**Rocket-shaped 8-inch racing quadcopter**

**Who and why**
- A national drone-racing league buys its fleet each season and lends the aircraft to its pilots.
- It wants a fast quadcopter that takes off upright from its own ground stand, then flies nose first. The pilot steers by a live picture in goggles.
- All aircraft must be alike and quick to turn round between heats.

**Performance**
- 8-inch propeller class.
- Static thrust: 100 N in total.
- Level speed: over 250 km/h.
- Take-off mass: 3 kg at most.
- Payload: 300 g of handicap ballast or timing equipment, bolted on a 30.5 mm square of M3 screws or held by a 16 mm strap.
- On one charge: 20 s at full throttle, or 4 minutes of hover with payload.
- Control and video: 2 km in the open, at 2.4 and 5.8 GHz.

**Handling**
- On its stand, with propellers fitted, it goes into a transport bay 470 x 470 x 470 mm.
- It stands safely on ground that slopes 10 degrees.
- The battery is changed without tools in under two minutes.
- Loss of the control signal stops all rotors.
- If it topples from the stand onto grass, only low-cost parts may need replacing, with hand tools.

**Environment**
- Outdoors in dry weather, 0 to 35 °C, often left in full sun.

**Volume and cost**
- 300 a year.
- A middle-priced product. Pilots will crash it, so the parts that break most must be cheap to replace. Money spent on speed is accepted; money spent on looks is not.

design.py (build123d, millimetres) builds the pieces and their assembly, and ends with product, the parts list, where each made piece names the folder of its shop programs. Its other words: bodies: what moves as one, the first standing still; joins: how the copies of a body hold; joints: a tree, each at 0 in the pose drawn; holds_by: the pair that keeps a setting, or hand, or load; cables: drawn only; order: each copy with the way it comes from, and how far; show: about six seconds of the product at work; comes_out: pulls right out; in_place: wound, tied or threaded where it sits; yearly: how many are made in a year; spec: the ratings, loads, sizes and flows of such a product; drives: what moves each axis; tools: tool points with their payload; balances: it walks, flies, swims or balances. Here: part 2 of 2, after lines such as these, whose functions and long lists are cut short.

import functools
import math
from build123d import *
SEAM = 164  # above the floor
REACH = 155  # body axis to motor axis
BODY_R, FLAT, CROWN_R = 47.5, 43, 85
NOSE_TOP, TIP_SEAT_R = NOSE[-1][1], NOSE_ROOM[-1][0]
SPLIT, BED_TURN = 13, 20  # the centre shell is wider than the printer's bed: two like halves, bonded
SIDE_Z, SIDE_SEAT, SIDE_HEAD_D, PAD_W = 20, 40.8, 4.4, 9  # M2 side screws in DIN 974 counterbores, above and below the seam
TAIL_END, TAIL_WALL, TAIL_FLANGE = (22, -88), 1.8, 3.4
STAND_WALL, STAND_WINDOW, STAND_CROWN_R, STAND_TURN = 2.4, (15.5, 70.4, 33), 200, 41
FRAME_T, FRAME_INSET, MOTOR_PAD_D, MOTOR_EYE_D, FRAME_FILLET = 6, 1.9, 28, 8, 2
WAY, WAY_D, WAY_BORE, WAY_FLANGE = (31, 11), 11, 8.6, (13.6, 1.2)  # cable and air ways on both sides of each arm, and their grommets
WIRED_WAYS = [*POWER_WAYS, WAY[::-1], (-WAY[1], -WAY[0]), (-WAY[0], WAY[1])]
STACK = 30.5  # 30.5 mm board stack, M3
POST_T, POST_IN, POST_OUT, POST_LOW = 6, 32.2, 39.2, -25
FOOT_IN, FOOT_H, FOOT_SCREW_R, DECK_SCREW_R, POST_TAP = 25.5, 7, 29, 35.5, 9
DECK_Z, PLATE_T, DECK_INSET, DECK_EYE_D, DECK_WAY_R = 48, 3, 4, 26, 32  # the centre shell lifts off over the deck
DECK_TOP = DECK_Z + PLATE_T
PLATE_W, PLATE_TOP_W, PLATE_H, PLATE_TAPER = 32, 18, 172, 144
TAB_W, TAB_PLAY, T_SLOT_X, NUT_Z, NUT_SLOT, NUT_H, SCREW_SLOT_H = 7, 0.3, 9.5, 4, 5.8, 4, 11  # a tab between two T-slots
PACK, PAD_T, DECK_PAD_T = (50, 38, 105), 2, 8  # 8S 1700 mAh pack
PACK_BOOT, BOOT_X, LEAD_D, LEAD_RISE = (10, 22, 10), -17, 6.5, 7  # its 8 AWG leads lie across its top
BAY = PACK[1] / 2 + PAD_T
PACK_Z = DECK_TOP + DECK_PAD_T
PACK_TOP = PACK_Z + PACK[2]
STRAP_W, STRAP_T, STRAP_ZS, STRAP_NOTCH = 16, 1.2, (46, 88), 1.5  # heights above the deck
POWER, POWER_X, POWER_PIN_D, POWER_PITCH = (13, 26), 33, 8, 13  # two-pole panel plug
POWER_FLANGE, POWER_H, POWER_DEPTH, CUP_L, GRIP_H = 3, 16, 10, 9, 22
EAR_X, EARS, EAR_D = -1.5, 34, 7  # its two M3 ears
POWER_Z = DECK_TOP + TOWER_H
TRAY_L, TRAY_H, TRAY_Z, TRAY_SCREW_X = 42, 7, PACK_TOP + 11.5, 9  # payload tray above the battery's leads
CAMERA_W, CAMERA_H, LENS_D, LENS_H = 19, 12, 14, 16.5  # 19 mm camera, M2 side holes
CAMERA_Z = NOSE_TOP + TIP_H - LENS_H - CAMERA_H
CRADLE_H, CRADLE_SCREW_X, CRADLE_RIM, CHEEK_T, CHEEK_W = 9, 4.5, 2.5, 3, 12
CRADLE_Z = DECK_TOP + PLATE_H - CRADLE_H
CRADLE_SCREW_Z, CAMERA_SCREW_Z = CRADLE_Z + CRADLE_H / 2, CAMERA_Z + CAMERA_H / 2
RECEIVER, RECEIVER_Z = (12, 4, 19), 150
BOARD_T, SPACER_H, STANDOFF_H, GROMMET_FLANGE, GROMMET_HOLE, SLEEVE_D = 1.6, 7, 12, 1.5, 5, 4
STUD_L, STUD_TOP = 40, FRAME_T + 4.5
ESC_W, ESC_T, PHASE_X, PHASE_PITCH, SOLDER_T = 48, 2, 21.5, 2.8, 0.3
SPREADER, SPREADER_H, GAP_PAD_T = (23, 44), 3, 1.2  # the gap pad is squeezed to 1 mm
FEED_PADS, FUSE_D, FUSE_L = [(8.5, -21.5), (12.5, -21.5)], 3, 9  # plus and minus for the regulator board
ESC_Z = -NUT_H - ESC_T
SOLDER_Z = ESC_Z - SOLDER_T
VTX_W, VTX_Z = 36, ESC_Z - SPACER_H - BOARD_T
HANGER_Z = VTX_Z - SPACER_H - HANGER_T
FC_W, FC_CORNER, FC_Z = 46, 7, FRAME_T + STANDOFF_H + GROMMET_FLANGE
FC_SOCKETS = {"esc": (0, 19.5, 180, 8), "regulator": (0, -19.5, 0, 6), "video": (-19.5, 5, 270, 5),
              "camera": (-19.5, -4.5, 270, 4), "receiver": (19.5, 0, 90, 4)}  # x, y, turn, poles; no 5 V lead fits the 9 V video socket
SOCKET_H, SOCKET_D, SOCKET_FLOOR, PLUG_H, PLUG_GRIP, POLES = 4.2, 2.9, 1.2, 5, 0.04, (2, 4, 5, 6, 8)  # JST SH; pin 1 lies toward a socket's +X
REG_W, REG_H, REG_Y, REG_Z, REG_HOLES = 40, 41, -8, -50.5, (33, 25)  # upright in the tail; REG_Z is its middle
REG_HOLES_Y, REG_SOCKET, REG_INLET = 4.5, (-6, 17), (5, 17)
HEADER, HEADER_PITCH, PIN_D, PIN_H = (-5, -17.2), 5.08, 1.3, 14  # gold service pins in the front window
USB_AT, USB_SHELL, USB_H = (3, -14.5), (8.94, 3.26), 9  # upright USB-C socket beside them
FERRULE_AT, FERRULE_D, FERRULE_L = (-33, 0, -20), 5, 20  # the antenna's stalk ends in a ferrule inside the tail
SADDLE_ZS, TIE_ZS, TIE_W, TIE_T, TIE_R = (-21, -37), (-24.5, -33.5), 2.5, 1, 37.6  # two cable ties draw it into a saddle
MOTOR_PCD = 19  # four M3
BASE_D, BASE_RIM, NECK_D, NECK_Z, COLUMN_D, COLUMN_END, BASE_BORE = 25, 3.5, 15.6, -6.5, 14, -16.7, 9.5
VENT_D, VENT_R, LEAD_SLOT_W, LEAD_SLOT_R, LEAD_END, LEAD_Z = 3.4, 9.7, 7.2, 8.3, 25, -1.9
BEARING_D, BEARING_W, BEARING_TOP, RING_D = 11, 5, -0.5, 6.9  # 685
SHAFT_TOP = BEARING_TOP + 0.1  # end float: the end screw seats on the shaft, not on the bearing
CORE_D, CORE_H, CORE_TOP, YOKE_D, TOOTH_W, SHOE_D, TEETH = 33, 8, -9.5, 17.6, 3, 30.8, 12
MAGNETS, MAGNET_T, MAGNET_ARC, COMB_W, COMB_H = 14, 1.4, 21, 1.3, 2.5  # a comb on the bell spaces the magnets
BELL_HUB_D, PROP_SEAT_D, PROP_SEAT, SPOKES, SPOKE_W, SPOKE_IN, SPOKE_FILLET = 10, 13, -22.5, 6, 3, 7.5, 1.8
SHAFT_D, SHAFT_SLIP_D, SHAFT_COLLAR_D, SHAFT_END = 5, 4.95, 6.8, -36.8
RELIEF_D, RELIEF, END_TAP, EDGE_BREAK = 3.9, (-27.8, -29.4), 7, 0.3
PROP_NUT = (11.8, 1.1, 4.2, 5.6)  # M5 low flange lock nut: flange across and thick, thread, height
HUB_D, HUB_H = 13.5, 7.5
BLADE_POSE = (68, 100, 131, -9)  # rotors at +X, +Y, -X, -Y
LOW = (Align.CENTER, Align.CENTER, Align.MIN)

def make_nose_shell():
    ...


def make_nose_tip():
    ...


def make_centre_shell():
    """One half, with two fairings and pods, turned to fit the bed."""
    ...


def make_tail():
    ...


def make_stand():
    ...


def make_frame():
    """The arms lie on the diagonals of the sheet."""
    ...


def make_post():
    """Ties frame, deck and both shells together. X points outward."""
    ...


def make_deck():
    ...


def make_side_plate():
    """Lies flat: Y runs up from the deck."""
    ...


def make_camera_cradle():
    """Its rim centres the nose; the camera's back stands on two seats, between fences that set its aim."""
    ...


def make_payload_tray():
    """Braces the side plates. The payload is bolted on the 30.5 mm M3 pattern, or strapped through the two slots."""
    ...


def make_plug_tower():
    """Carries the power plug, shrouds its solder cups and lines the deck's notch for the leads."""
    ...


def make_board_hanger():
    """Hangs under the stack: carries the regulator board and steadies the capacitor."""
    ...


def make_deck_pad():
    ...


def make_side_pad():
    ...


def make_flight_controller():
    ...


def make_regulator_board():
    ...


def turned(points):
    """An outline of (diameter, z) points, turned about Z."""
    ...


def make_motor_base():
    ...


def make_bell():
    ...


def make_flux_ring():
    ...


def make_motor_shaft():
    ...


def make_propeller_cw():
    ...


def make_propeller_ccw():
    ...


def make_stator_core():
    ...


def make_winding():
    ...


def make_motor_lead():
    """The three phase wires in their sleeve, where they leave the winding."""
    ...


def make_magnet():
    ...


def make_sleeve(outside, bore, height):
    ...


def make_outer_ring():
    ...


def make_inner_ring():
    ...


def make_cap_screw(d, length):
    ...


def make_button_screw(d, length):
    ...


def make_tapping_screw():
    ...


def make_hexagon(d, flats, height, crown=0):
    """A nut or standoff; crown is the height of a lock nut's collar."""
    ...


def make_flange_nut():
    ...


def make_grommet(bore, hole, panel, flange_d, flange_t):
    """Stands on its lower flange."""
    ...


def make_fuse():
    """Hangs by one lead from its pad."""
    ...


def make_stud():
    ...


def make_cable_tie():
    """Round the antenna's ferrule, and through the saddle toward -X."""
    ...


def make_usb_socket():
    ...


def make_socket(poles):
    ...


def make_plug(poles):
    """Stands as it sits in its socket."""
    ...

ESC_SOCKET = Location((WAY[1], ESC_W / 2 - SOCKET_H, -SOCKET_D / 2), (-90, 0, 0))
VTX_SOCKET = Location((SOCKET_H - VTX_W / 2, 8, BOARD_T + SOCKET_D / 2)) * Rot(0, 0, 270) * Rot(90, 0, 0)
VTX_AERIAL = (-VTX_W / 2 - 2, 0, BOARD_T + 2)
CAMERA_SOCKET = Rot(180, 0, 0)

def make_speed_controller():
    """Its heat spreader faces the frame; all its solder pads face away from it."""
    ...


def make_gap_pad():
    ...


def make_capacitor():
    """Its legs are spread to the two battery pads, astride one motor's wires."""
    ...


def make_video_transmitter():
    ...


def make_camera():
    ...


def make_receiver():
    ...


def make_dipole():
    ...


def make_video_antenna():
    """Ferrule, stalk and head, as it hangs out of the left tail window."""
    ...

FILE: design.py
def make_battery():
    with BuildPart() as pack:
        Box(*PACK, align=LOW)
        fillet(pack.edges(), 3)
        with Locations((BOOT_X, 0, PACK[2])):  # boot of the leads
            Box(*PACK_BOOT, align=LOW)
    return pack.part


def make_strap():
    x, y = PLATE_W / 2 - STRAP_NOTCH, BAY + PLATE_T
    corner = [(PACK[0] / 2, PACK[1] / 2 - 0.8), (x, y)]
    half = corner + [(-a, b) for a, b in corner[::-1]]
    with BuildSketch() as inside:
        Polygon(*half, *[(-a, -b) for a, b in half], align=None)
    with BuildPart() as strap:
        with BuildSketch():
            add(inside.sketch)
            offset(amount=STRAP_T)
            add(inside.sketch, mode=Mode.SUBTRACT)
        extrude(amount=STRAP_W / 2, both=True)
    return strap.part


def power_outline(inset):
    """Keyed by two cut corners."""
    with BuildSketch() as section:
        Rectangle(POWER[0] - 2 * inset, POWER[1] - 2 * inset)
        chamfer(section.vertices().group_by(Axis.Y)[-1], 3.5 - inset)
        fillet(section.vertices(), 2 - inset)
    return section.sketch


def power_ears(hole):
    with BuildSketch() as flange, Locations((EAR_X, 0)):
        SlotOverall(EARS + EAR_D, EAR_D, rotation=90)
        with GridLocations(1, EARS, 1, 2):
            Circle(hole / 2, mode=Mode.SUBTRACT)
    return flange.sketch


def make_power_plug():
    with BuildPart() as plug:
        extrude(power_outline(0), amount=POWER_H)
        extrude(power_ears(3.2), amount=POWER_FLANGE)
        with BuildSketch(Plane.XY.offset(POWER_H)):
            add(power_outline(1))
        extrude(amount=-POWER_DEPTH, mode=Mode.SUBTRACT)
        with Locations((0, 0, -CUP_L)), GridLocations(1, POWER_PITCH, 1, 2):
            Cylinder(POWER_PIN_D / 2, CUP_L + POWER_H - 1, align=LOW)
    return plug.part


def make_battery_plug():
    """Stands as it sits in the power plug."""
    with BuildPart() as plug:
        with BuildSketch(Plane.XY.offset(POWER_H)):
            add(power_outline(1))
            with GridLocations(1, POWER_PITCH, 1, 2):
                Circle((POWER_PIN_D - PLUG_GRIP) / 2, mode=Mode.SUBTRACT)
        extrude(amount=-POWER_DEPTH)
        with BuildSketch(Plane.XY.offset(POWER_H)):
            add(power_outline(0))
        extrude(amount=GRIP_H)
    return plug.part


def make_service_pin():
    return turned([(0, -BOARD_T - 1), (PIN_D, -BOARD_T - 1), (PIN_D, 0), (2.4, 0), (2.4, 1.5), (PIN_D, 1.5), (PIN_D, PIN_H - 0.5), (0.6, PIN_H), (0, PIN_H)])


def at(x=0, y=0, z=0, turn=0):
    """A place on the aircraft."""
    return Location((x, y, SEAM + z), (0, 0, turn))


FLIP, UPRIGHT, OUTWARD = Rot(180, 0, 0), Rot(90, 0, 0), Rot(0, 90, 0)
MOTORS = [at(turn=90 * k) * Pos(REACH, 0, 0) for k in range(4)]
ROTORS = [motor * Rot(0, 0, BLADE_POSE[k] - 90 * k) for k, motor in enumerate(MOTORS)]
POSTS = [at(turn=45 + 90 * k) for k in range(4)]
SIDES = [at(), at(turn=180)]
STACK_XY = [(x * STACK / 2, y * STACK / 2) for x, y in ((1, 1), (-1, 1), (-1, -1), (1, -1))]
BEARING_ZS = (BEARING_TOP - BEARING_W, COLUMN_END)
REGULATOR = at(0, REG_Y, REG_Z) * UPRIGHT
SOCKETS = {name: at(x, y, FC_Z + BOARD_T, turn) for name, (x, y, turn, _) in FC_SOCKETS.items()} | {
    "tail": REGULATOR * Pos(*REG_SOCKET, BOARD_T) * Rot(0, 0, 180), "feed": REGULATOR * Pos(*REG_INLET, BOARD_T) * Rot(0, 0, 180),
    "at esc": at(z=ESC_Z) * ESC_SOCKET, "at video": at(z=VTX_Z) * VTX_SOCKET, "at camera": at(z=CAMERA_Z) * CAMERA_SOCKET}

if __name__ == "__main__":
    centre_shell, post, side_plate, side_pad, strap = make_centre_shell(), make_post(), make_side_plate(), make_side_pad(), make_strap()
    base, core, winding, motor_lead = make_motor_base(), make_stator_core(), make_winding(), make_motor_lead()
    bell, flux_ring, magnet, shaft = make_bell(), make_flux_ring(), make_magnet(), make_motor_shaft()
    outer_ring, inner_ring = make_outer_ring(), make_inner_ring()
    propeller_cw, propeller_ccw, lock_nut = make_propeller_cw(), make_propeller_ccw(), make_flange_nut()
    end_washer, end_screw, side_screw = make_sleeve(6, 2.7, 0.5), make_button_screw(2.5, 6), make_cap_screw(2, 6)
    screw_8, screw_10, screw_12, plug_screw = make_button_screw(3, 8), make_button_screw(3, 10), make_button_screw(3, 12), make_cap_screw(3, 40)
    nut, standoff, spacer, stud = make_hexagon(3, 5.5, 2.4, NUT_H - 2.4), make_hexagon(3, 5.5, STANDOFF_H), make_hexagon(3, 5.5, SPACER_H), make_stud()
    grommet, sleeve = make_grommet(SLEEVE_D, GROMMET_HOLE, BOARD_T, 7, GROMMET_FLANGE), make_sleeve(SLEEVE_D, 3.2, BOARD_T + 2 * GROMMET_FLANGE)
    cable_grommet, deck_grommet = make_grommet(WAY_BORE, WAY_D, FRAME_T, *WAY_FLANGE), make_grommet(WAY_BORE, WAY_D, PLATE_T, *WAY_FLANGE)
    insert, tapping_screw, service_pin = turned([(3, 0), (4, 0), (4, -4), (3, -4)]), make_tapping_screw(), make_service_pin()
    socket, plug, cable_tie = {n: make_socket(n) for n in POLES}, {n: make_plug(n) for n in POLES}, make_cable_tie()
    cradle_holes = [side * Pos(x, -BAY, CRADLE_SCREW_Z) * UPRIGHT for side in SIDES for x in (-CRADLE_SCREW_X, CRADLE_SCREW_X)]
    tray_holes = [side * Pos(x, -BAY, TRAY_Z + TRAY_H / 2) * UPRIGHT for side in SIDES for x in (-TRAY_SCREW_X, TRAY_SCREW_X)]
    t_slots = [side * Pos(x, -BAY - PLATE_T / 2) for side in SIDES for x in (-T_SLOT_X, T_SLOT_X)]
    ears = [at(POWER_X + EAR_X, y) for y in (-EARS / 2, EARS / 2)]
    assembly = Compound(children=[
        Location((0, 0, 0), (0, 0, STAND_TURN - 45)) * make_stand(),  # Stand-1
        at(turn=45) * make_tail(),  # Tail-1
        *[side * Rot(0, 0, 45 + BED_TURN) * centre_shell for side in SIDES],  # Centre shell
        at(turn=45) * make_nose_shell(),  # Nose shell-1
        at(z=NOSE_TOP) * make_nose_tip(),  # Nose tip-1
        at(turn=45) * make_frame(),  # Frame-1
        *[at(x, y, -WAY_FLANGE[1]) * cable_grommet for x, y in WIRED_WAYS],  # Cable grommet
        *[place * post for place in POSTS],  # Post
        *[place * Pos(FOOT_SCREW_R, 0, 0) * FLIP * screw_12 for place in POSTS],  # Post screw
        *[place * Pos(SIDE_SEAT, 0, z) * OUTWARD * side_screw for z in (SIDE_Z, -SIDE_Z) for place in POSTS],  # Side screw
        *[motor * base for motor in MOTORS],  # Motor base
        *[motor * core for motor in MOTORS],  # Stator core
        *[motor * winding for motor in MOTORS],  # Winding
        *[motor * motor_lead for motor in MOTORS],  # Motor lead
        *[motor * Pos(0, 0, z) * outer_ring for motor in MOTORS for z in BEARING_ZS],  # Bearing outer ring
        *[motor * hole * Pos(0, 0, FRAME_T) * screw_10 for motor in MOTORS for hole in PolarLocations(MOTOR_PCD / 2, 4, 45)],  # Motor screw
        *[rotor * Pos(0, 0, z) * inner_ring for rotor in ROTORS for z in BEARING_ZS],  # Bearing inner ring
        *[rotor * shaft for rotor in ROTORS],  # Motor shaft
        *[rotor * bell for rotor in ROTORS],  # Bell
        *[rotor * flux_ring for rotor in ROTORS],  # Flux ring
        *[rotor * pole * magnet for rotor in ROTORS for pole in PolarLocations(0, MAGNETS)],  # Magnet
        *[rotor * Pos(0, 0, SHAFT_TOP) * end_washer for rotor in ROTORS],  # End washer
        *[rotor * Pos(0, 0, SHAFT_TOP + 0.5) * end_screw for rotor in ROTORS],  # End screw
        *[rotor * Pos(0, 0, PROP_SEAT - HUB_H / 2) * propeller_cw for rotor in ROTORS[0::2]],  # Propeller CW
        *[rotor * Pos(0, 0, PROP_SEAT - HUB_H / 2) * propeller_ccw for rotor in ROTORS[1::2]],  # Propeller CCW
        *[rotor * Pos(0, 0, PROP_SEAT - HUB_H) * FLIP * lock_nut for rotor in ROTORS],  # Propeller nut
        *[at(x, y, STUD_TOP) * stud for x, y in STACK_XY],  # Stack stud
        *[at(x, y, z) * FLIP * nut for z in (0, HANGER_Z) for x, y in STACK_XY],  # Stack nut
        *[at(x, y, z - SPACER_H) * spacer for z in (ESC_Z, VTX_Z) for x, y in STACK_XY],  # Spacer
        at(z=ESC_Z + ESC_T + SPREADER_H) * make_gap_pad(),  # Gap pad-1
        at(z=ESC_Z) * make_speed_controller(),  # Speed controller-1
        at(WAY[0], 0, SOLDER_Z) * make_capacitor(),  # Capacitor-1
        at(*FEED_PADS[0], SOLDER_Z) * make_fuse(),  # Fuse-1
        at(z=VTX_Z) * make_video_transmitter(),  # Video transmitter-1
        at(z=HANGER_Z) * make_board_hanger(),  # Board hanger-1
        *[at(x, y, FRAME_T) * standoff for x, y in STACK_XY],  # Standoff
        *[at(x, y, FC_Z - GROMMET_FLANGE) * grommet for x, y in STACK_XY],  # Grommet
        *[at(x, y, FC_Z - GROMMET_FLANGE) * sleeve for x, y in STACK_XY],  # Grommet sleeve
        at(z=FC_Z) * make_flight_controller(),  # Flight controller-1
        *[at(x, y, FC_Z + BOARD_T + GROMMET_FLANGE) * screw_10 for x, y in STACK_XY],  # Controller screw
        REGULATOR * make_regulator_board(),  # Regulator board-1
        *[REGULATOR * Pos(0, REG_HOLES_Y, BOARD_T) * hole * tapping_screw for hole in GridLocations(*REG_HOLES, 2, 2)],  # Regulator screw
        *[REGULATOR * Pos(*HEADER, BOARD_T) * hole * service_pin for hole in GridLocations(1, HEADER_PITCH, 1, 3)],  # Service pin
        REGULATOR * Pos(*USB_AT, BOARD_T) * make_usb_socket(),  # USB socket-1
        SOCKETS["feed"] * socket[2],  # Socket 2 pole-1
        SOCKETS["feed"] * plug[2],  # Plug 2 pole-1
        *[SOCKETS[name] * socket[4] for name in ("camera", "receiver")],  # Socket 4 pole
        SOCKETS["video"] * socket[5],  # Socket 5 pole-1
        *[SOCKETS[name] * socket[6] for name in ("regulator", "tail")],  # Socket 6 pole
        SOCKETS["esc"] * socket[8],  # Socket 8 pole-1
        *[SOCKETS[name] * plug[4] for name in ("camera", "receiver", "at video", "at camera")],  # Plug 4 pole
        SOCKETS["video"] * plug[5],  # Plug 5 pole-1
        *[SOCKETS[name] * plug[6] for name in ("regulator", "tail")],  # Plug 6 pole
        *[SOCKETS[name] * plug[8] for name in ("esc", "at esc")],  # Plug 8 pole
        at(z=DECK_Z) * make_deck(),  # Deck-1
        *[place * Pos(DECK_SCREW_R, 0, DECK_TOP) * screw_10 for place in POSTS],  # Deck screw
        *[side * Pos(0, -BAY, DECK_TOP) * UPRIGHT * side_plate for side in SIDES],  # Side plate
        *[slot * Pos(0, 0, DECK_Z) * FLIP * screw_12 for slot in t_slots],  # Plate screw
        *[slot * Pos(0, 0, DECK_TOP + NUT_Z) * Rot(0, 0, 90) * nut for slot in t_slots],  # Plate nut
        *[side * Pos(0, -DECK_WAY_R, DECK_Z - WAY_FLANGE[1]) * deck_grommet for side in SIDES],  # Deck grommet
        at(z=CRADLE_Z) * make_camera_cradle(),  # Camera cradle-1
        at(z=TRAY_Z) * make_payload_tray(),  # Payload tray-1
        *[hole * insert for hole in cradle_holes + tray_holes],  # Insert
        *[hole * Pos(0, 0, PLATE_T) * screw_8 for hole in cradle_holes],  # Cradle screw
        *[hole * Pos(0, 0, PLATE_T) * screw_8 for hole in tray_holes],  # Tray screw
        at(z=CAMERA_Z) * make_camera(),  # Camera-1
        *[side * Pos(0, -CAMERA_W / 2 - CHEEK_T, CAMERA_SCREW_Z) * UPRIGHT * side_screw for side in SIDES],  # Camera screw
        at(0, BAY + PLATE_T, RECEIVER_Z) * make_receiver(),  # Receiver-1
        at(-TRAY_L / 2, 0, TRAY_Z + TRAY_H / 2, 90) * make_dipole(),  # Receiver antenna-1
        at() * make_video_antenna(),  # Video antenna-1
        *[at(*FERRULE_AT[:2], z) * cable_tie for z in TIE_ZS],  # Cable tie
        at(POWER_X, 0, DECK_TOP) * make_plug_tower(),  # Plug tower-1
        at(POWER_X, 0, POWER_Z) * make_power_plug(),  # Power plug-1
        *[ear * Pos(0, 0, POWER_Z + POWER_FLANGE) * plug_screw for ear in ears],  # Plug screw
        *[ear * Pos(0, 0, DECK_Z) * FLIP * nut for ear in ears],  # Plug nut
        at(z=DECK_TOP) * make_deck_pad(),  # Deck pad-1
        *[side * Pos(0, PAD_T - BAY, PACK_Z + PACK[2] / 2) * UPRIGHT * side_pad for side in SIDES],  # Side pad
        at(z=PACK_Z) * make_battery(),  # Battery-1
        at(POWER_X, 0, POWER_Z) * make_battery_plug(),  # Battery plug-1
        *[at(z=DECK_TOP + z) * strap for z in STRAP_ZS],  # Strap
    ])


def copies(piece, last, first=1):
    return [f"{piece}-{k}" for k in range(first, last + 1)]


def own(piece, k, each):
    """The copies of a piece that belong to motor k."""
    return copies(piece, k * each, (k - 1) * each + 1)


def made(folder, material, finish, **more):
    return {"folder": folder, "material": material, "finish": finish, **more}


def bought(name, finish, material, grams, **more):
    return {"bought": name, "finish": finish, "material": material, "grams": grams, **more}


def black_screw(name):
    return {"bought": name, "finish": "blackened steel"}


def thread(d, pitch, start, end, male=False):
    return {"male": male, "d": d, "pitch": pitch, "from": start, "to": end}


def put(names, way, travel=40):
    return {"put": [names] if isinstance(names, str) else names, "from": list(way), "travel": travel}


def axis(place, way=(0, 0, 1)):
    """A direction of a place, in the product's frame."""
    return [round(v, 6) for v in (place * Pos(way)).position - place.position]


def point(place, *where):
    """A point of a place, at its height on the aircraft."""
    return tuple((place * Pos(*where)).position - Vector(0, 0, SEAM))


def lead(d, finish, *way, turn=0):
    """A cable through (point, direction) pairs on the aircraft."""
    return {"d": d, "finish": finish, "through": [["airframe", list((at(turn=turn) * Pos(p)).position), axis(at(turn=turn), Vector(to).normalized())] for p, to in way]}


def loom(colours, across, *way):
    """Thin wires side by side at 1 mm pitch; a third item at a point turns them there."""
    return [lead(0.8, f"{colour} plastic", *[(Vector(p) + Vector(twist[0] if twist else across).normalized() * (k - (len(colours) - 1) / 2), to) for p, to, *twist in way])
            for k, colour in enumerate(colours)]


def half_twist(x, y, start, end, across):
    """An upright run on which a loom turns over, so that each wire joins like pins of its two plugs."""
    return [((x, y, start + (end - start) * k / 4), UP if end > start else DOWN, Vector(across).rotate(Axis.Z, 45 * k)) for k in range(5)]


def leaves(name, empty=0):
    """Where the wires leave a plug whose last ways are empty."""
    return point(SOCKETS[name], empty / 2, 0, SOCKET_FLOOR + PLUG_H), axis(SOCKETS[name])


def enters(name):
    return leaves(name)[0], axis(SOCKETS[name], DOWN)


UP, DOWN, PLUS_X, MINUS_X, PLUS_Y, MINUS_Y = (0, 0, 1), (0, 0, -1), (1, 0, 0), (-1, 0, 0), (0, 1, 0), (0, -1, 0)
FOUR = range(1, 5)
PROPELLERS = ["Propeller CW-1", "Propeller CCW-1", "Propeller CW-2", "Propeller CCW-2"]
MOTOR = "brushless outrunner motor 3308, 900 rpm/V, 55 A, N42SH magnets, balanced to G6.3, with M5 shaft and 16 AWG leads"
MOTOR_PARTS = {"Motor base": 1, "Stator core": 1, "Winding": 1, "Motor lead": 1, "Bearing outer ring": 2}
ROTOR_PARTS = {"Motor shaft": 1, "Bell": 1, "Flux ring": 1, "Magnet": MAGNETS, "Bearing inner ring": 2, "End washer": 1, "End screw": 1}
PACK_NAME = "LiPo battery 8S 29.6 V 1700 mAh 150C with 8 AWG leads and balance lead"
PLUGGED = [("Plug 5 pole-1", "Socket 5 pole-1", "video"), ("Plug 4 pole-1", "Socket 4 pole-1", "camera"), ("Plug 4 pole-2", "Socket 4 pole-2", "receiver"),
           ("Plug 6 pole-1", "Socket 6 pole-1", "regulator"), ("Plug 8 pole-1", "Socket 8 pole-1", "esc"), ("Plug 6 pole-2", "Socket 6 pole-2", "tail"),
           ("Plug 2 pole-1", "Socket 2 pole-1", "feed"), ("Plug 8 pole-2", "Speed controller-1", "at esc"),
           ("Plug 4 pole-3", "Video transmitter-1", "at video"), ("Plug 4 pole-4", "Camera-1", "at camera")]
ON_REGULATOR = ["Socket 6 pole-2", "Socket 2 pole-1", "USB socket-1", *copies("Service pin", 3)]
AIRFRAME = {"Frame": 1, "Cable grommet": 5, "Grommet sleeve": 4, "Cable tie": 2, "Fuse": 1,
            "Tail": 1, "Centre shell": 2, "Nose shell": 1, "Nose tip": 1, "Post": 4, "Post screw": 4, "Side screw": 8,
            **{piece: 4 * each for piece, each in MOTOR_PARTS.items()}, "Motor screw": 16,
            "Stack stud": 4, "Stack nut": 8, "Spacer": 8, "Standoff": 4, "Gap pad": 1, "Speed controller": 1, "Capacitor": 1, "Video transmitter": 1, "Board hanger": 1,
            "Grommet": 4, "Flight controller": 1, "Controller screw": 4, "Regulator board": 1, "Regulator screw": 4, "Service pin": 3, "USB socket": 1,
            "Socket 2 pole": 1, "Socket 4 pole": 2, "Socket 5 pole": 1, "Socket 6 pole": 2, "Socket 8 pole": 1,
            "Plug 2 pole": 1, "Plug 4 pole": 4, "Plug 5 pole": 1, "Plug 6 pole": 2, "Plug 8 pole": 2,
            "Deck": 1, "Deck screw": 4, "Deck grommet": 2, "Side plate": 2, "Plate screw": 4, "Plate nut": 4, "Camera cradle": 1, "Insert": 8, "Cradle screw": 4,
            "Payload tray": 1, "Tray screw": 4, "Camera": 1, "Camera screw": 2, "Receiver": 1, "Receiver antenna": 1, "Video antenna": 1,
            "Plug tower": 1, "Power plug": 1, "Plug screw": 2, "Plug nut": 2, "Deck pad": 1, "Side pad": 2, "Battery": 1, "Battery plug": 1, "Strap": 2}
PLUG_TOP, RADIO_Y, TRAY_TOP, CAGE_TOP = POWER_Z + POWER_H + GRIP_H, BAY + PLATE_T + 2, TRAY_Z + TRAY_H, CRADLE_Z + CRADLE_H
LEAD_BEND, PHASE_D = 3 * LEAD_D, 2.6


def parts(table, k):
    """Those parts of motor k."""
    return [name for piece, each in table.items() for name in own(piece, k, each)]


def stud_steps(k):
    """A stud is locked in its standoff, dropped through the frame and drawn tight by its nut."""
    return [{"group": f"stud {k}", "steps": [{"put": [f"Standoff-{k}"]}, put(f"Stack stud-{k}", DOWN, 10)]}, put(f"@stud {k}", UP), put(f"Stack nut-{k}", DOWN)]


def spin(turns, lift):
    """Neighbouring rotors turn against each other."""
    return {"lift-off": lift} | {f"rotor {k}": (-1) ** k * 360 * turns for k in FOUR}


product = {
    "name": "Rocket-shaped 8-inch racing quadcopter",
    "yearly": 300,
    "pieces": {
        "Stand": made("stand", "PETG", "#ebe6df plastic"),
        "Tail": made("tail", "ASA", "#1a2450 plastic"),
        "Centre shell": made("centre_shell", "ASA", "#ebe6df plastic"),
        "Nose shell": made("nose_shell", "ASA", "#ebe6df plastic"),
        "Nose tip": made("nose_tip", "resin", "#101012 plastic"),
        "Frame": made("frame", "aluminium 7075-T6", "#1c1c1e anodised aluminium"),
        "Deck": made("deck", "aluminium 6061-T6", "#1c1c1e anodised aluminium"),
        "Side plate": made("side_plate", "aluminium 6061-T6", "#1c1c1e anodised aluminium"),
        "Post": made("post", "aluminium 6061-T6", "anodised aluminium", threads=[
            thread(3, 0.5, [FOOT_SCREW_R, 0, FRAME_T], [FOOT_SCREW_R, 0, FRAME_T + FOOT_H]), thread(3, 0.5, [DECK_SCREW_R, 0, DECK_Z], [DECK_SCREW_R, 0, DECK_Z - POST_TAP]),
            *[thread(2, 0.4, [POST_OUT, 0, z], [POST_IN, 0, z]) for z in (SIDE_Z, -SIDE_Z)]]),
        "Camera cradle": made("camera_cradle", "PA12", "#ebe6df plastic"),
        "Payload tray": made("payload_tray", "PA12", "#ebe6df plastic"),
        "Plug tower": made("plug_tower", "PA12", "#ebe6df plastic"),
        "Board hanger": made("board_hanger", "PA12", "#ebe6df plastic"),
        "Deck pad": made("deck_pad", "foam", "black foam"),
        "Side pad": made("side_pad", "foam", "black foam"),
        "Flight controller": made("flight_controller", "FR4", "#16305c plastic"),
        "Regulator board": made("regulator_board", "FR4", "#141414 plastic"),
        "Motor base": bought(MOTOR, "#6f7272 anodised aluminium", "aluminium 6061-T6", 6.8, threads=[
            thread(3, 0.5, list(hole.position), list(hole.position - Vector(0, 0, 5.2))) for hole in PolarLocations(MOTOR_PCD / 2, 4, 45)]),
        "Stator core": bought(MOTOR, "#4c5a52 paint", "electrical steel M270-35A", 25),
        "Winding": bought(MOTOR, "copper", "copper", 18),
        "Motor lead": bought(MOTOR, "black plastic", "copper", 1.2),
        "Bearing outer ring": bought(MOTOR, "steel", "bearing steel 100Cr6", 1.4),
        "Bearing inner ring": bought(MOTOR, "steel", "bearing steel 100Cr6", 0.6),
        "Motor shaft": bought(MOTOR, "stainless steel", "stainless steel 420", 5.2, threads=[
            thread(SHAFT_D, 0.8, [0, 0, RELIEF[1]], [0, 0, SHAFT_END], male=True), thread(2.5, 0.45, [0, 0, SHAFT_TOP], [0, 0, SHAFT_TOP - END_TAP])]),
        "Bell": bought(MOTOR, "#77797c anodised aluminium", "aluminium 7075-T6", 5.2),
        "Flux ring": bought(MOTOR, "black paint", "mild steel S235", 14.5),
        "Magnet": bought(MOTOR, "nickel", "neodymium", 0.54),
        "End washer": bought(MOTOR, "brass", "brass C360", 0.1),
        "End screw": bought(MOTOR, "blackened steel", "bolt steel 23MnB4", 0.3, threads=[thread(2.5, 0.45, [0, 0, 0], [0, 0, -6], male=True)]),
        "Propeller CW": bought("two-blade propeller 8 x 10 inch, clockwise, 5 mm bore, balanced", "#2e2c2b plastic", "PA6-GF30", 7.2),
        "Propeller CCW": bought("two-blade propeller 8 x 10 inch, anticlockwise, 5 mm bore, balanced", "#2e2c2b plastic", "PA6-GF30", 7.2),
        "Propeller nut": bought("M5 low flange nut with nylon insert, right-hand on all rotors", "blackened steel", "mild steel S235", 1.6,
                                threads=[thread(SHAFT_D, 0.8, [0, 0, 0], [0, 0, PROP_NUT[2]])]),
        # Screws that end in metal carry a nylon locking patch, which their standard's name leaves out
        "Motor screw": black_screw("ISO7380 M3x10"),
        "Post screw": black_screw("ISO7380 M3x12"),
        "Side screw": black_screw("ISO4762 M2x6"),
        "Stack stud": {"bought": f"ROD M3x{STUD_L}"},
        "Stack nut": {"bought": "ISO10511 M3"},
        "Controller screw": black_screw("ISO7380 M3x10"),
        "Regulator screw": {"bought": "TAPPING 2.2x6.5"},
        "Deck screw": black_screw("ISO7380 M3x10"),
        "Plate screw": black_screw("ISO7380 M3x12"),
        "Plate nut": {"bought": "ISO10511 M3"},
        "Insert": {"bought": "INSERT M3x4"},
        "Cradle screw": black_screw("ISO7380 M3x8"),
        "Tray screw": black_screw("ISO7380 M3x8"),
        "Camera screw": black_screw("ISO4762 M2x6"),
        "Plug screw": black_screw("ISO4762 M3x40"),
        "Plug nut": {"bought": "ISO10511 M3"},
        "Spacer": bought("hexagon standoff M3 x 7, tapped through", "aluminium", "aluminium 6061-T6", 0.35, threads=[thread(3, 0.5, [0, 0, 0], [0, 0, SPACER_H])]),
        "Standoff": bought("hexagon standoff M3 x 12, tapped through", "aluminium", "aluminium 6061-T6", 0.6, threads=[thread(3, 0.5, [0, 0, 0], [0, 0, STANDOFF_H])]),
        "Grommet": bought("damping grommet 4 x 5 x 7 for 1.6 mm board", "#c0281e rubber", "silicone", 0.1),
        "Grommet sleeve": bought("brass spacer tube 4 x 3.2 x 4.6", "brass", "brass C360", 0.2),
        "Cable grommet": bought("split cable grommet 8.6 x 11 for 6 mm panel", "black rubber", "rubber", 0.4),
        "Deck grommet": bought("split cable grommet 8.6 x 11 for 3 mm panel", "black rubber", "rubber", 0.3),
        "Gap pad": bought("self-adhesive thermal gap pad 23 x 44 x 1.2, 5 W/m K", "#8a93a0 rubber", "rubber", 3),
        "Fuse": bought("axial slow-blow fuse 1 A 125 V, sleeved", "black plastic", "copper", 0.3),
        "Cable tie": bought("cable tie 2.5 x 100", "black plastic", "PA6", 0.1),
        "USB socket": bought("USB-C socket, upright, 16 contacts", "stainless steel", "stainless steel 304", 0.8),
        "Speed controller": bought("4-in-1 brushless speed controller 8S 45 V 4 x 80 A with current limit and low-voltage cut-off, 30.5 mm stack", "#202428 plastic", "FR4", 38),
        "Capacitor": bought("low-ESR electrolytic capacitor 1000 uF 50 V 12.5 x 25", "#2a2a30 plastic", "aluminium", 5),
        "Video transmitter": bought("5.8 GHz video transmitter, draws 9 V 5 W, sends 800 mW, 30.5 mm stack", "#3a3d42 paint", "FR4", 14),
        "Video antenna": bought("5.8 GHz stalk antenna on a coaxial lead with MMCX plug", "black plastic", "ABS", 8),
        "Camera": bought("19 mm FPV camera 5 V 0.6 W", "black plastic", "ABS", 9,
                         threads=[thread(2, 0.4, [0, side * CAMERA_W / 2, CAMERA_H / 2], [0, side * (CAMERA_W / 2 - 4.5), CAMERA_H / 2]) for side in (-1, 1)]),
        "Receiver": bought("2.4 GHz radio receiver 5 V 0.5 W, sleeved", "#1f5a3a plastic", "FR4", 2),
        "Receiver antenna": bought("2.4 GHz T antenna", "black plastic", "PVC", 1.5),
        "Battery": bought(PACK_NAME, "#3b3f46 plastic", "lithium polymer", 370),
        "Battery plug": bought("anti-spark female battery plug for two 8 mm pins, 150 A, 250 A for a minute", "yellow plastic", "PA6", 20),
        "Power plug": bought("male panel plug with two 8 mm pins, 150 A, 250 A for a minute", "yellow plastic", "PA6", 20),
        "Strap": bought("rubberised hook-and-loop battery strap 16 x 250", "black fabric", "fabric", 4),
        "Service pin": bought("gold-plated board pin 1.3 x 14", "gold", "brass C360", 0.2),
        **{f"Socket {n} pole": bought(f"JST SH socket, {n} poles", "#efe6d2 plastic", "PA6", 0.03 * n) for n in POLES},
        **{f"Plug {n} pole": bought(f"JST SH plug, {n} poles", "white plastic", "PA6", 0.02 * n) for n in POLES},
    },
    "bodies": {
        "stand": ["Stand-1"],
        "airframe": [name for piece, count in AIRFRAME.items() for name in copies(piece, count)],
        **{f"rotor {k}": [*parts(ROTOR_PARTS, k), PROPELLERS[k - 1], f"Propeller nut-{k}"] for k in FOUR},
    },
    "joins": [
        ["Nose tip-1", "Nose shell-1", "glue"], ["Centre shell-1", "Centre shell-2", "glue"],
        *[["Nose shell-1", name, "snap"] for name in copies("Centre shell", 2)],
        *[[name, "Camera cradle-1" if k < 4 else "Payload tray-1", "press"] for k, name in enumerate(copies("Insert", 8))],  # set with heat
        ["Capacitor-1", "Speed controller-1", "solder"],  # and bedded in silicone in the hanger's ring
        ["Fuse-1", "Speed controller-1", "solder"], ["Gap pad-1", "Speed controller-1", "glue"],
        *[[socket_name, "Flight controller-1", "solder"] for _, socket_name, _ in PLUGGED[:5]],
        *[[name, "Regulator board-1", "solder"] for name in ON_REGULATOR],
        *[[plug_name, socket_name, "press"] for plug_name, socket_name, _ in PLUGGED],  # their sprung contacts and latch ribs hold them
        ["Battery plug-1", "Power plug-1", "press"],  # its sprung pins hold it
        ["Receiver-1", "Side plate-2", "glue"], ["Receiver antenna-1", "Payload tray-1", "glue"],  # foam tape
        ["Deck pad-1", "Deck-1", "glue"], ["Side pad-1", "Side plate-1", "glue"], ["Side pad-2", "Side plate-2", "glue"],
        *[[name, "Battery-1", "tie"] for name in copies("Strap", 2)],  # drawn tight through their buckles
        *[[name, held, "tie"] for name in copies("Cable tie", 2) for held in ("Video antenna-1", "Tail-1")],
    ],
    "joints": [
        {"name": "lift-off", "type": "slide", "on": "stand", "moves": "airframe", "at": [0, 0, SEAM + TAIL_END[1]], "axis": UP, "range": [0, 200],
         "comes_out": True, "holds_by": "load"},
        *[{"name": f"rotor {k}", "type": "hinge", "on": "airframe", "moves": f"rotor {k}", "at": list((motor * Pos(0, 0, CORE_TOP)).position), "axis": UP}
          for k, motor in zip(FOUR, MOTORS)],
    ],

    # Direct drive at 0.0106 N m/A: 25 A rated, 52 A peak; 24,000 rpm at most.
    # A rotor lifts a quarter of 3 kg at 11,600 rpm and 0.14 N m, and 25 N at 21,300 rpm and 0.46 N m; thrust ends near 400 km/h.
    "drives": [{"joint": f"rotor {k}", "by": [f"Stator core-{k}", f"Magnet-{k * MAGNETS}"], "rated": 0.26, "peak": 0.55, "speed": 144000, "brake": False} for k in FOUR],
    "tools": [{"on": "Payload tray-1", "at": [0, 0, SEAM + (TRAY_TOP + CRADLE_Z) / 2], "payload_kg": 0.3}],  # in the bay between tray and cradle
    "balances": True,
    # Rails
    #   29.6 V (33.6 V full), 100 A rated, 208 A peak, at which the pack is empty in 30 s: battery, 150 A plug (250 A for a minute),
    #     two 8 AWG leads, speed controller with its capacitor. No fuse lies in it, since nothing may cut the motors in flight.
    #   29.6 V, 0.6 A: speed controller, 1 A fuse on its pad, two-wire lead with plug, regulator board, which runs on down to 6.3 V
    #   9 V, 1 A (the video transmitter takes 0.56 A) and 5 V, 1 A: regulator board, six-wire lead, flight controller; on the bench, USB gives the 5 V
    #   3.3 V, 0.3 A: made on the flight controller for processor, gyroscope, barometer and log memory
    # Loads and signals
    #   motors 1 to 4: one 80 A channel of the speed controller each, three 16 AWG wires in the strip under the arm; sensorless, braked electrically
    #   speed controller: four throttle signals, current, voltage and telemetry on the eight-wire lead
    #   camera and receiver: 5 V and signals on a four-wire lead each; video transmitter: 9 V, video and control on a four-wire lead,
    #     whose plug at the flight controller has a fifth, empty way. Every lead joins like pins, and its first colour is pin 1.
    #   USB socket, through a bridge, and service pins: a serial port of the flight controller, on the six-wire lead
    # Motor wires and battery leads are soldered on the speed controller's underside, which lies open when the tail is off.
    # The pack has no protection board of its own: the speed controller limits the current, and the flight controller warns of a low pack.
    # Heat: the speed controller's 45 W at full throttle cross the gap pad at 9 K and warm the frame by 9 K in a whole pack.
    #   Air from the nose tip leaves by tail windows and pods. The video transmitter idles at 25 mW until the motors are armed.
    # Stop: a radio switch or loss of signal cuts all four throttles; pulling the battery plug isolates the supply.
    "cables": [
        *[lead(PHASE_D, "black rubber", ((REACH - LEAD_END, y, LEAD_Z), MINUS_X), ((FLAT, y, LEAD_Z), MINUS_X), ((ESC_W / 2 + 2, y, SOLDER_Z - PHASE_D / 2), MINUS_X),
               ((PHASE_X, y, SOLDER_Z - PHASE_D / 2), MINUS_X), turn=90 * k) for k in range(4) for y in (-PHASE_PITCH, 0, PHASE_PITCH)],
        *[lead(LEAD_D, colour, ((POWER_X, side * POWER_PITCH / 2, POWER_Z - CUP_L), DOWN), ((POWER_X, side * POWER_PITCH / 2, DECK_Z - 2), DOWN),
               ((WAY[0], side * WAY[1], FRAME_T + 3), DOWN), ((WAY[0], side * WAY[1], ESC_Z + ESC_T), DOWN)) for side, colour in ((1, "red rubber"), (-1, "black rubber"))],
        *[lead(LEAD_D, colour, ((BOOT_X + PACK_BOOT[0] / 2, y, PACK_TOP + LEAD_RISE), PLUS_X), ((POWER_X - LEAD_BEND, y, PACK_TOP + LEAD_RISE), PLUS_X),
               ((POWER_X, y, PACK_TOP + LEAD_RISE - LEAD_BEND), DOWN), ((POWER_X, y, PLUG_TOP), DOWN))
          for y, colour in ((POWER_PITCH / 2, "red rubber"), (-POWER_PITCH / 2, "black rubber"))],
        *[lead(0.8, colour, ((*pad, start), DOWN), ((REG_INLET[0] + x, -25, HANGER_Z - 2), DOWN), (Vector(enters("feed")[0]) + Vector(x, 0, 0), PLUS_Y))
          for pad, start, x, colour in zip(FEED_PADS, (SOLDER_Z - FUSE_L, SOLDER_Z), (-0.5, 0.5), ("red plastic", "black plastic"))],
        *loom(["red", "black", *["white"] * 4, "yellow", "green"], PLUS_X, leaves("esc"), ((5.5, 25.3, 33), (0.6, 1, 0)),
              *half_twist(WAY[1], WAY[0], 25, -2, PLUS_X), (*enters("at esc"), MINUS_X)),
        *loom(["orange", "black", "red", "black", "white", "green"], MINUS_X, leaves("regulator"), ((-5.5, -25.3, 33), (-0.6, -1, 0)),
              *half_twist(-WAY[1], -WAY[0], 25, -18, MINUS_X), (*enters("tail"), PLUS_X)),
        *loom(["orange", "black", "yellow", "white"], PLUS_Y, leaves("video", 1), ((-25.2, 7.7, 32), (-1, 0.5, 0)), ((-WAY[0], WAY[1], 25), DOWN),
              ((-WAY[0], WAY[1], -3), DOWN), enters("at video")),
        *loom(["red", "black", "yellow", "white"], MINUS_X, (*leaves("camera"), PLUS_Y), ((-11, -17, 39), (1, -1.5, 0.3), (1.5, 1, 0)),
              ((0, -DECK_WAY_R, DECK_Z), UP, PLUS_X), ((0, -DECK_WAY_R, DECK_TOP + 4), UP, PLUS_X), ((0, -RADIO_Y - 1, 80), UP, PLUS_X),
              *half_twist(0, -RADIO_Y - 1, PACK_TOP, CAGE_TOP - 2, PLUS_X), ((0, -BAY - 1, CAGE_TOP + 2), PLUS_Y),
              ((0, -CAMERA_W / 2, CAGE_TOP + 2), PLUS_Y), ((0, -6, CAGE_TOP - 1.5), DOWN), ((0, -3, CAGE_TOP - 4.5), PLUS_Y), ((0, 0, CAGE_TOP - 1.5), UP), enters("at camera")),
        *loom(["red", "black", "yellow", "white"], MINUS_X, (*leaves("receiver"), MINUS_Y), ((11, 14, 39), (-1, 1.6, 0.3), (-1.6, -1, 0)), ((0, DECK_WAY_R, DECK_Z), UP),
              ((0, DECK_WAY_R, DECK_TOP + 4), UP), ((0, RADIO_Y + 1, 80), UP), ((0, RADIO_Y + 1, RECEIVER_Z - 10), UP), ((0, RADIO_Y, RECEIVER_Z), UP)),
        lead(1.2, "black plastic", ((0, RADIO_Y, RECEIVER_Z + RECEIVER[2]), UP), ((0, RADIO_Y, TRAY_TOP - 1), UP), ((-6, RADIO_Y, TRAY_TOP + 5), MINUS_X),
             ((-TRAY_L / 2 + 4, RADIO_Y, TRAY_TOP + 5), MINUS_X), ((-TRAY_L / 2 - 2, RADIO_Y - 6, TRAY_TOP + 5), MINUS_Y),
             ((-TRAY_L / 2 - 2, 5, TRAY_TOP + 5), MINUS_Y), ((-TRAY_L / 2 - 2, 0, TRAY_TOP), DOWN)),
        # The antenna's lead has a loop, so that it is plugged in before the tail is closed
        lead(1.6, "black plastic", (point(at(z=VTX_Z), *VTX_AERIAL), MINUS_X), ((-25.5, 0, -16.5), DOWN), ((-25, 0, -43), DOWN), ((-25, -6, -49), MINUS_Y),
             ((-26, -12, -43), UP), ((-33, -12, -19), UP), ((-33, -6, -13), PLUS_Y), ((*FERRULE_AT[:2], -19), DOWN), (FERRULE_AT, DOWN)),
    ],
    "order": [
        {"put": ["Frame-1"]}, put(copies("Cable grommet", 5), UP),
        put(copies("Post", 4), UP), put(copies("Post screw", 4), DOWN),
        *[put(parts(MOTOR_PARTS | ROTOR_PARTS, k), DOWN) for k in FOUR], put(copies("Motor screw", 16), UP),
        *[step for k in FOUR for step in stud_steps(k)],
        {"group": "power stage", "steps": [{"put": ["Speed controller-1"]}, put("Gap pad-1", UP), put("Fuse-1", DOWN)]},
        put("@power stage", DOWN), put(copies("Spacer", 4), DOWN), put("Capacitor-1", DOWN),  # the motor wires are soldered before the capacitor
        put("Video transmitter-1", DOWN), put(copies("Spacer", 8, 5), DOWN), put("Board hanger-1", DOWN), put(copies("Stack nut", 8, 5), DOWN),
        {"group": "regulator", "steps": [{"put": ["Regulator board-1"]}, put(ON_REGULATOR, MINUS_Y)]},
        put("@regulator", MINUS_Y), put(copies("Regulator screw", 4), MINUS_Y),
        {"group": "controller", "steps": [{"put": ["Flight controller-1"]}, put([socket_name for _, socket_name, _ in PLUGGED[:5]], UP),
                                          put(copies("Grommet", 4), UP), put(copies("Grommet sleeve", 4), UP)]},
        put("@controller", UP), put(copies("Controller screw", 4), UP),
        *[put(plug_name, axis(SOCKETS[name]), 15) for plug_name, _, name in PLUGGED[:-1]],
        {"group": "battery cage", "steps": [
            {"put": ["Deck-1"]}, put(copies("Deck grommet", 2), UP), put(copies("Side plate", 2), UP),
            put(copies("Plate nut", 2), PLUS_Y, 10), put(copies("Plate nut", 4, 3), MINUS_Y, 10), put(copies("Plate screw", 4), DOWN),
            put("Deck pad-1", UP, 180), put("Side pad-1", PLUS_Y, 10), put("Side pad-2", MINUS_Y, 10),
            {"group": "tray", "steps": [{"put": ["Payload tray-1"]}, put(copies("Insert", 6, 5), MINUS_Y), put(copies("Insert", 8, 7), PLUS_Y)]},
            put("@tray", UP, 60), put(copies("Tray screw", 2), MINUS_Y), put(copies("Tray screw", 4, 3), PLUS_Y),
            {"group": "camera", "steps": [
                {"put": ["Camera cradle-1"]}, put(copies("Insert", 2), MINUS_Y), put(copies("Insert", 4, 3), PLUS_Y),
                put("Camera-1", UP), put("Camera screw-1", MINUS_Y), put("Camera screw-2", PLUS_Y), put("Plug 4 pole-4", DOWN)]},
            put("@camera", UP), put(copies("Cradle screw", 2), MINUS_Y), put(copies("Cradle screw", 4, 3), PLUS_Y),
            put("Receiver-1", PLUS_Y), put("Receiver antenna-1", MINUS_X, 10)]},
        put("@battery cage", UP), put(copies("Deck screw", 4), UP),
        put("Plug tower-1", UP), put("Power plug-1", UP),  # it comes with its leads, which are fed down through tower and frame and soldered from below
        put(copies("Plug screw", 2), UP, 45), put(copies("Plug nut", 2), DOWN, 12),
        {"group": "tail", "steps": [{"put": ["Tail-1"]}, put("Video antenna-1", DOWN, 70), {"put": copies("Cable tie", 2), "in_place": "tied"}]},
        put("@tail", DOWN, 100), *[put(f"Side screw-{k + 4}", axis(place, PLUS_X), 15) for k, place in zip(FOUR, POSTS)],
        {"group": "fairing", "steps": [{"put": ["Centre shell-1"]}, put("Centre shell-2", axis(at(turn=45 + SPLIT), MINUS_Y))]},
        put("@fairing", UP, 265), *[put(f"Side screw-{k}", axis(place, PLUS_X), 15) for k, place in zip(FOUR, POSTS)],
        put("Battery-1", MINUS_X, 80), {"put": copies("Strap", 2), "in_place": "wound"}, put("Battery plug-1", UP),
        {"group": "nose", "steps": [{"put": ["Nose shell-1"]}, put("Nose tip-1", UP)]}, put("@nose", UP, 210),
        put(PROPELLERS, DOWN), put(copies("Propeller nut", 4), DOWN),
        put("Stand-1", DOWN, 100),
    ],
    "show": [{"move": spin(2, 0), "seconds": 1.5}, {"move": spin(7, 160), "seconds": 2}, {"move": spin(10, 160), "seconds": 1, "steady": True},
             {"move": spin(14, 0), "seconds": 2}],
    "spec": {"size": [420, 420, 430], "volts": 29.6,
             "grams": 1660,
             "loads": [{"on": f"Motor base-{k}", "newtons": 25, "way": UP} for k in FOUR]},  # full static thrust
}
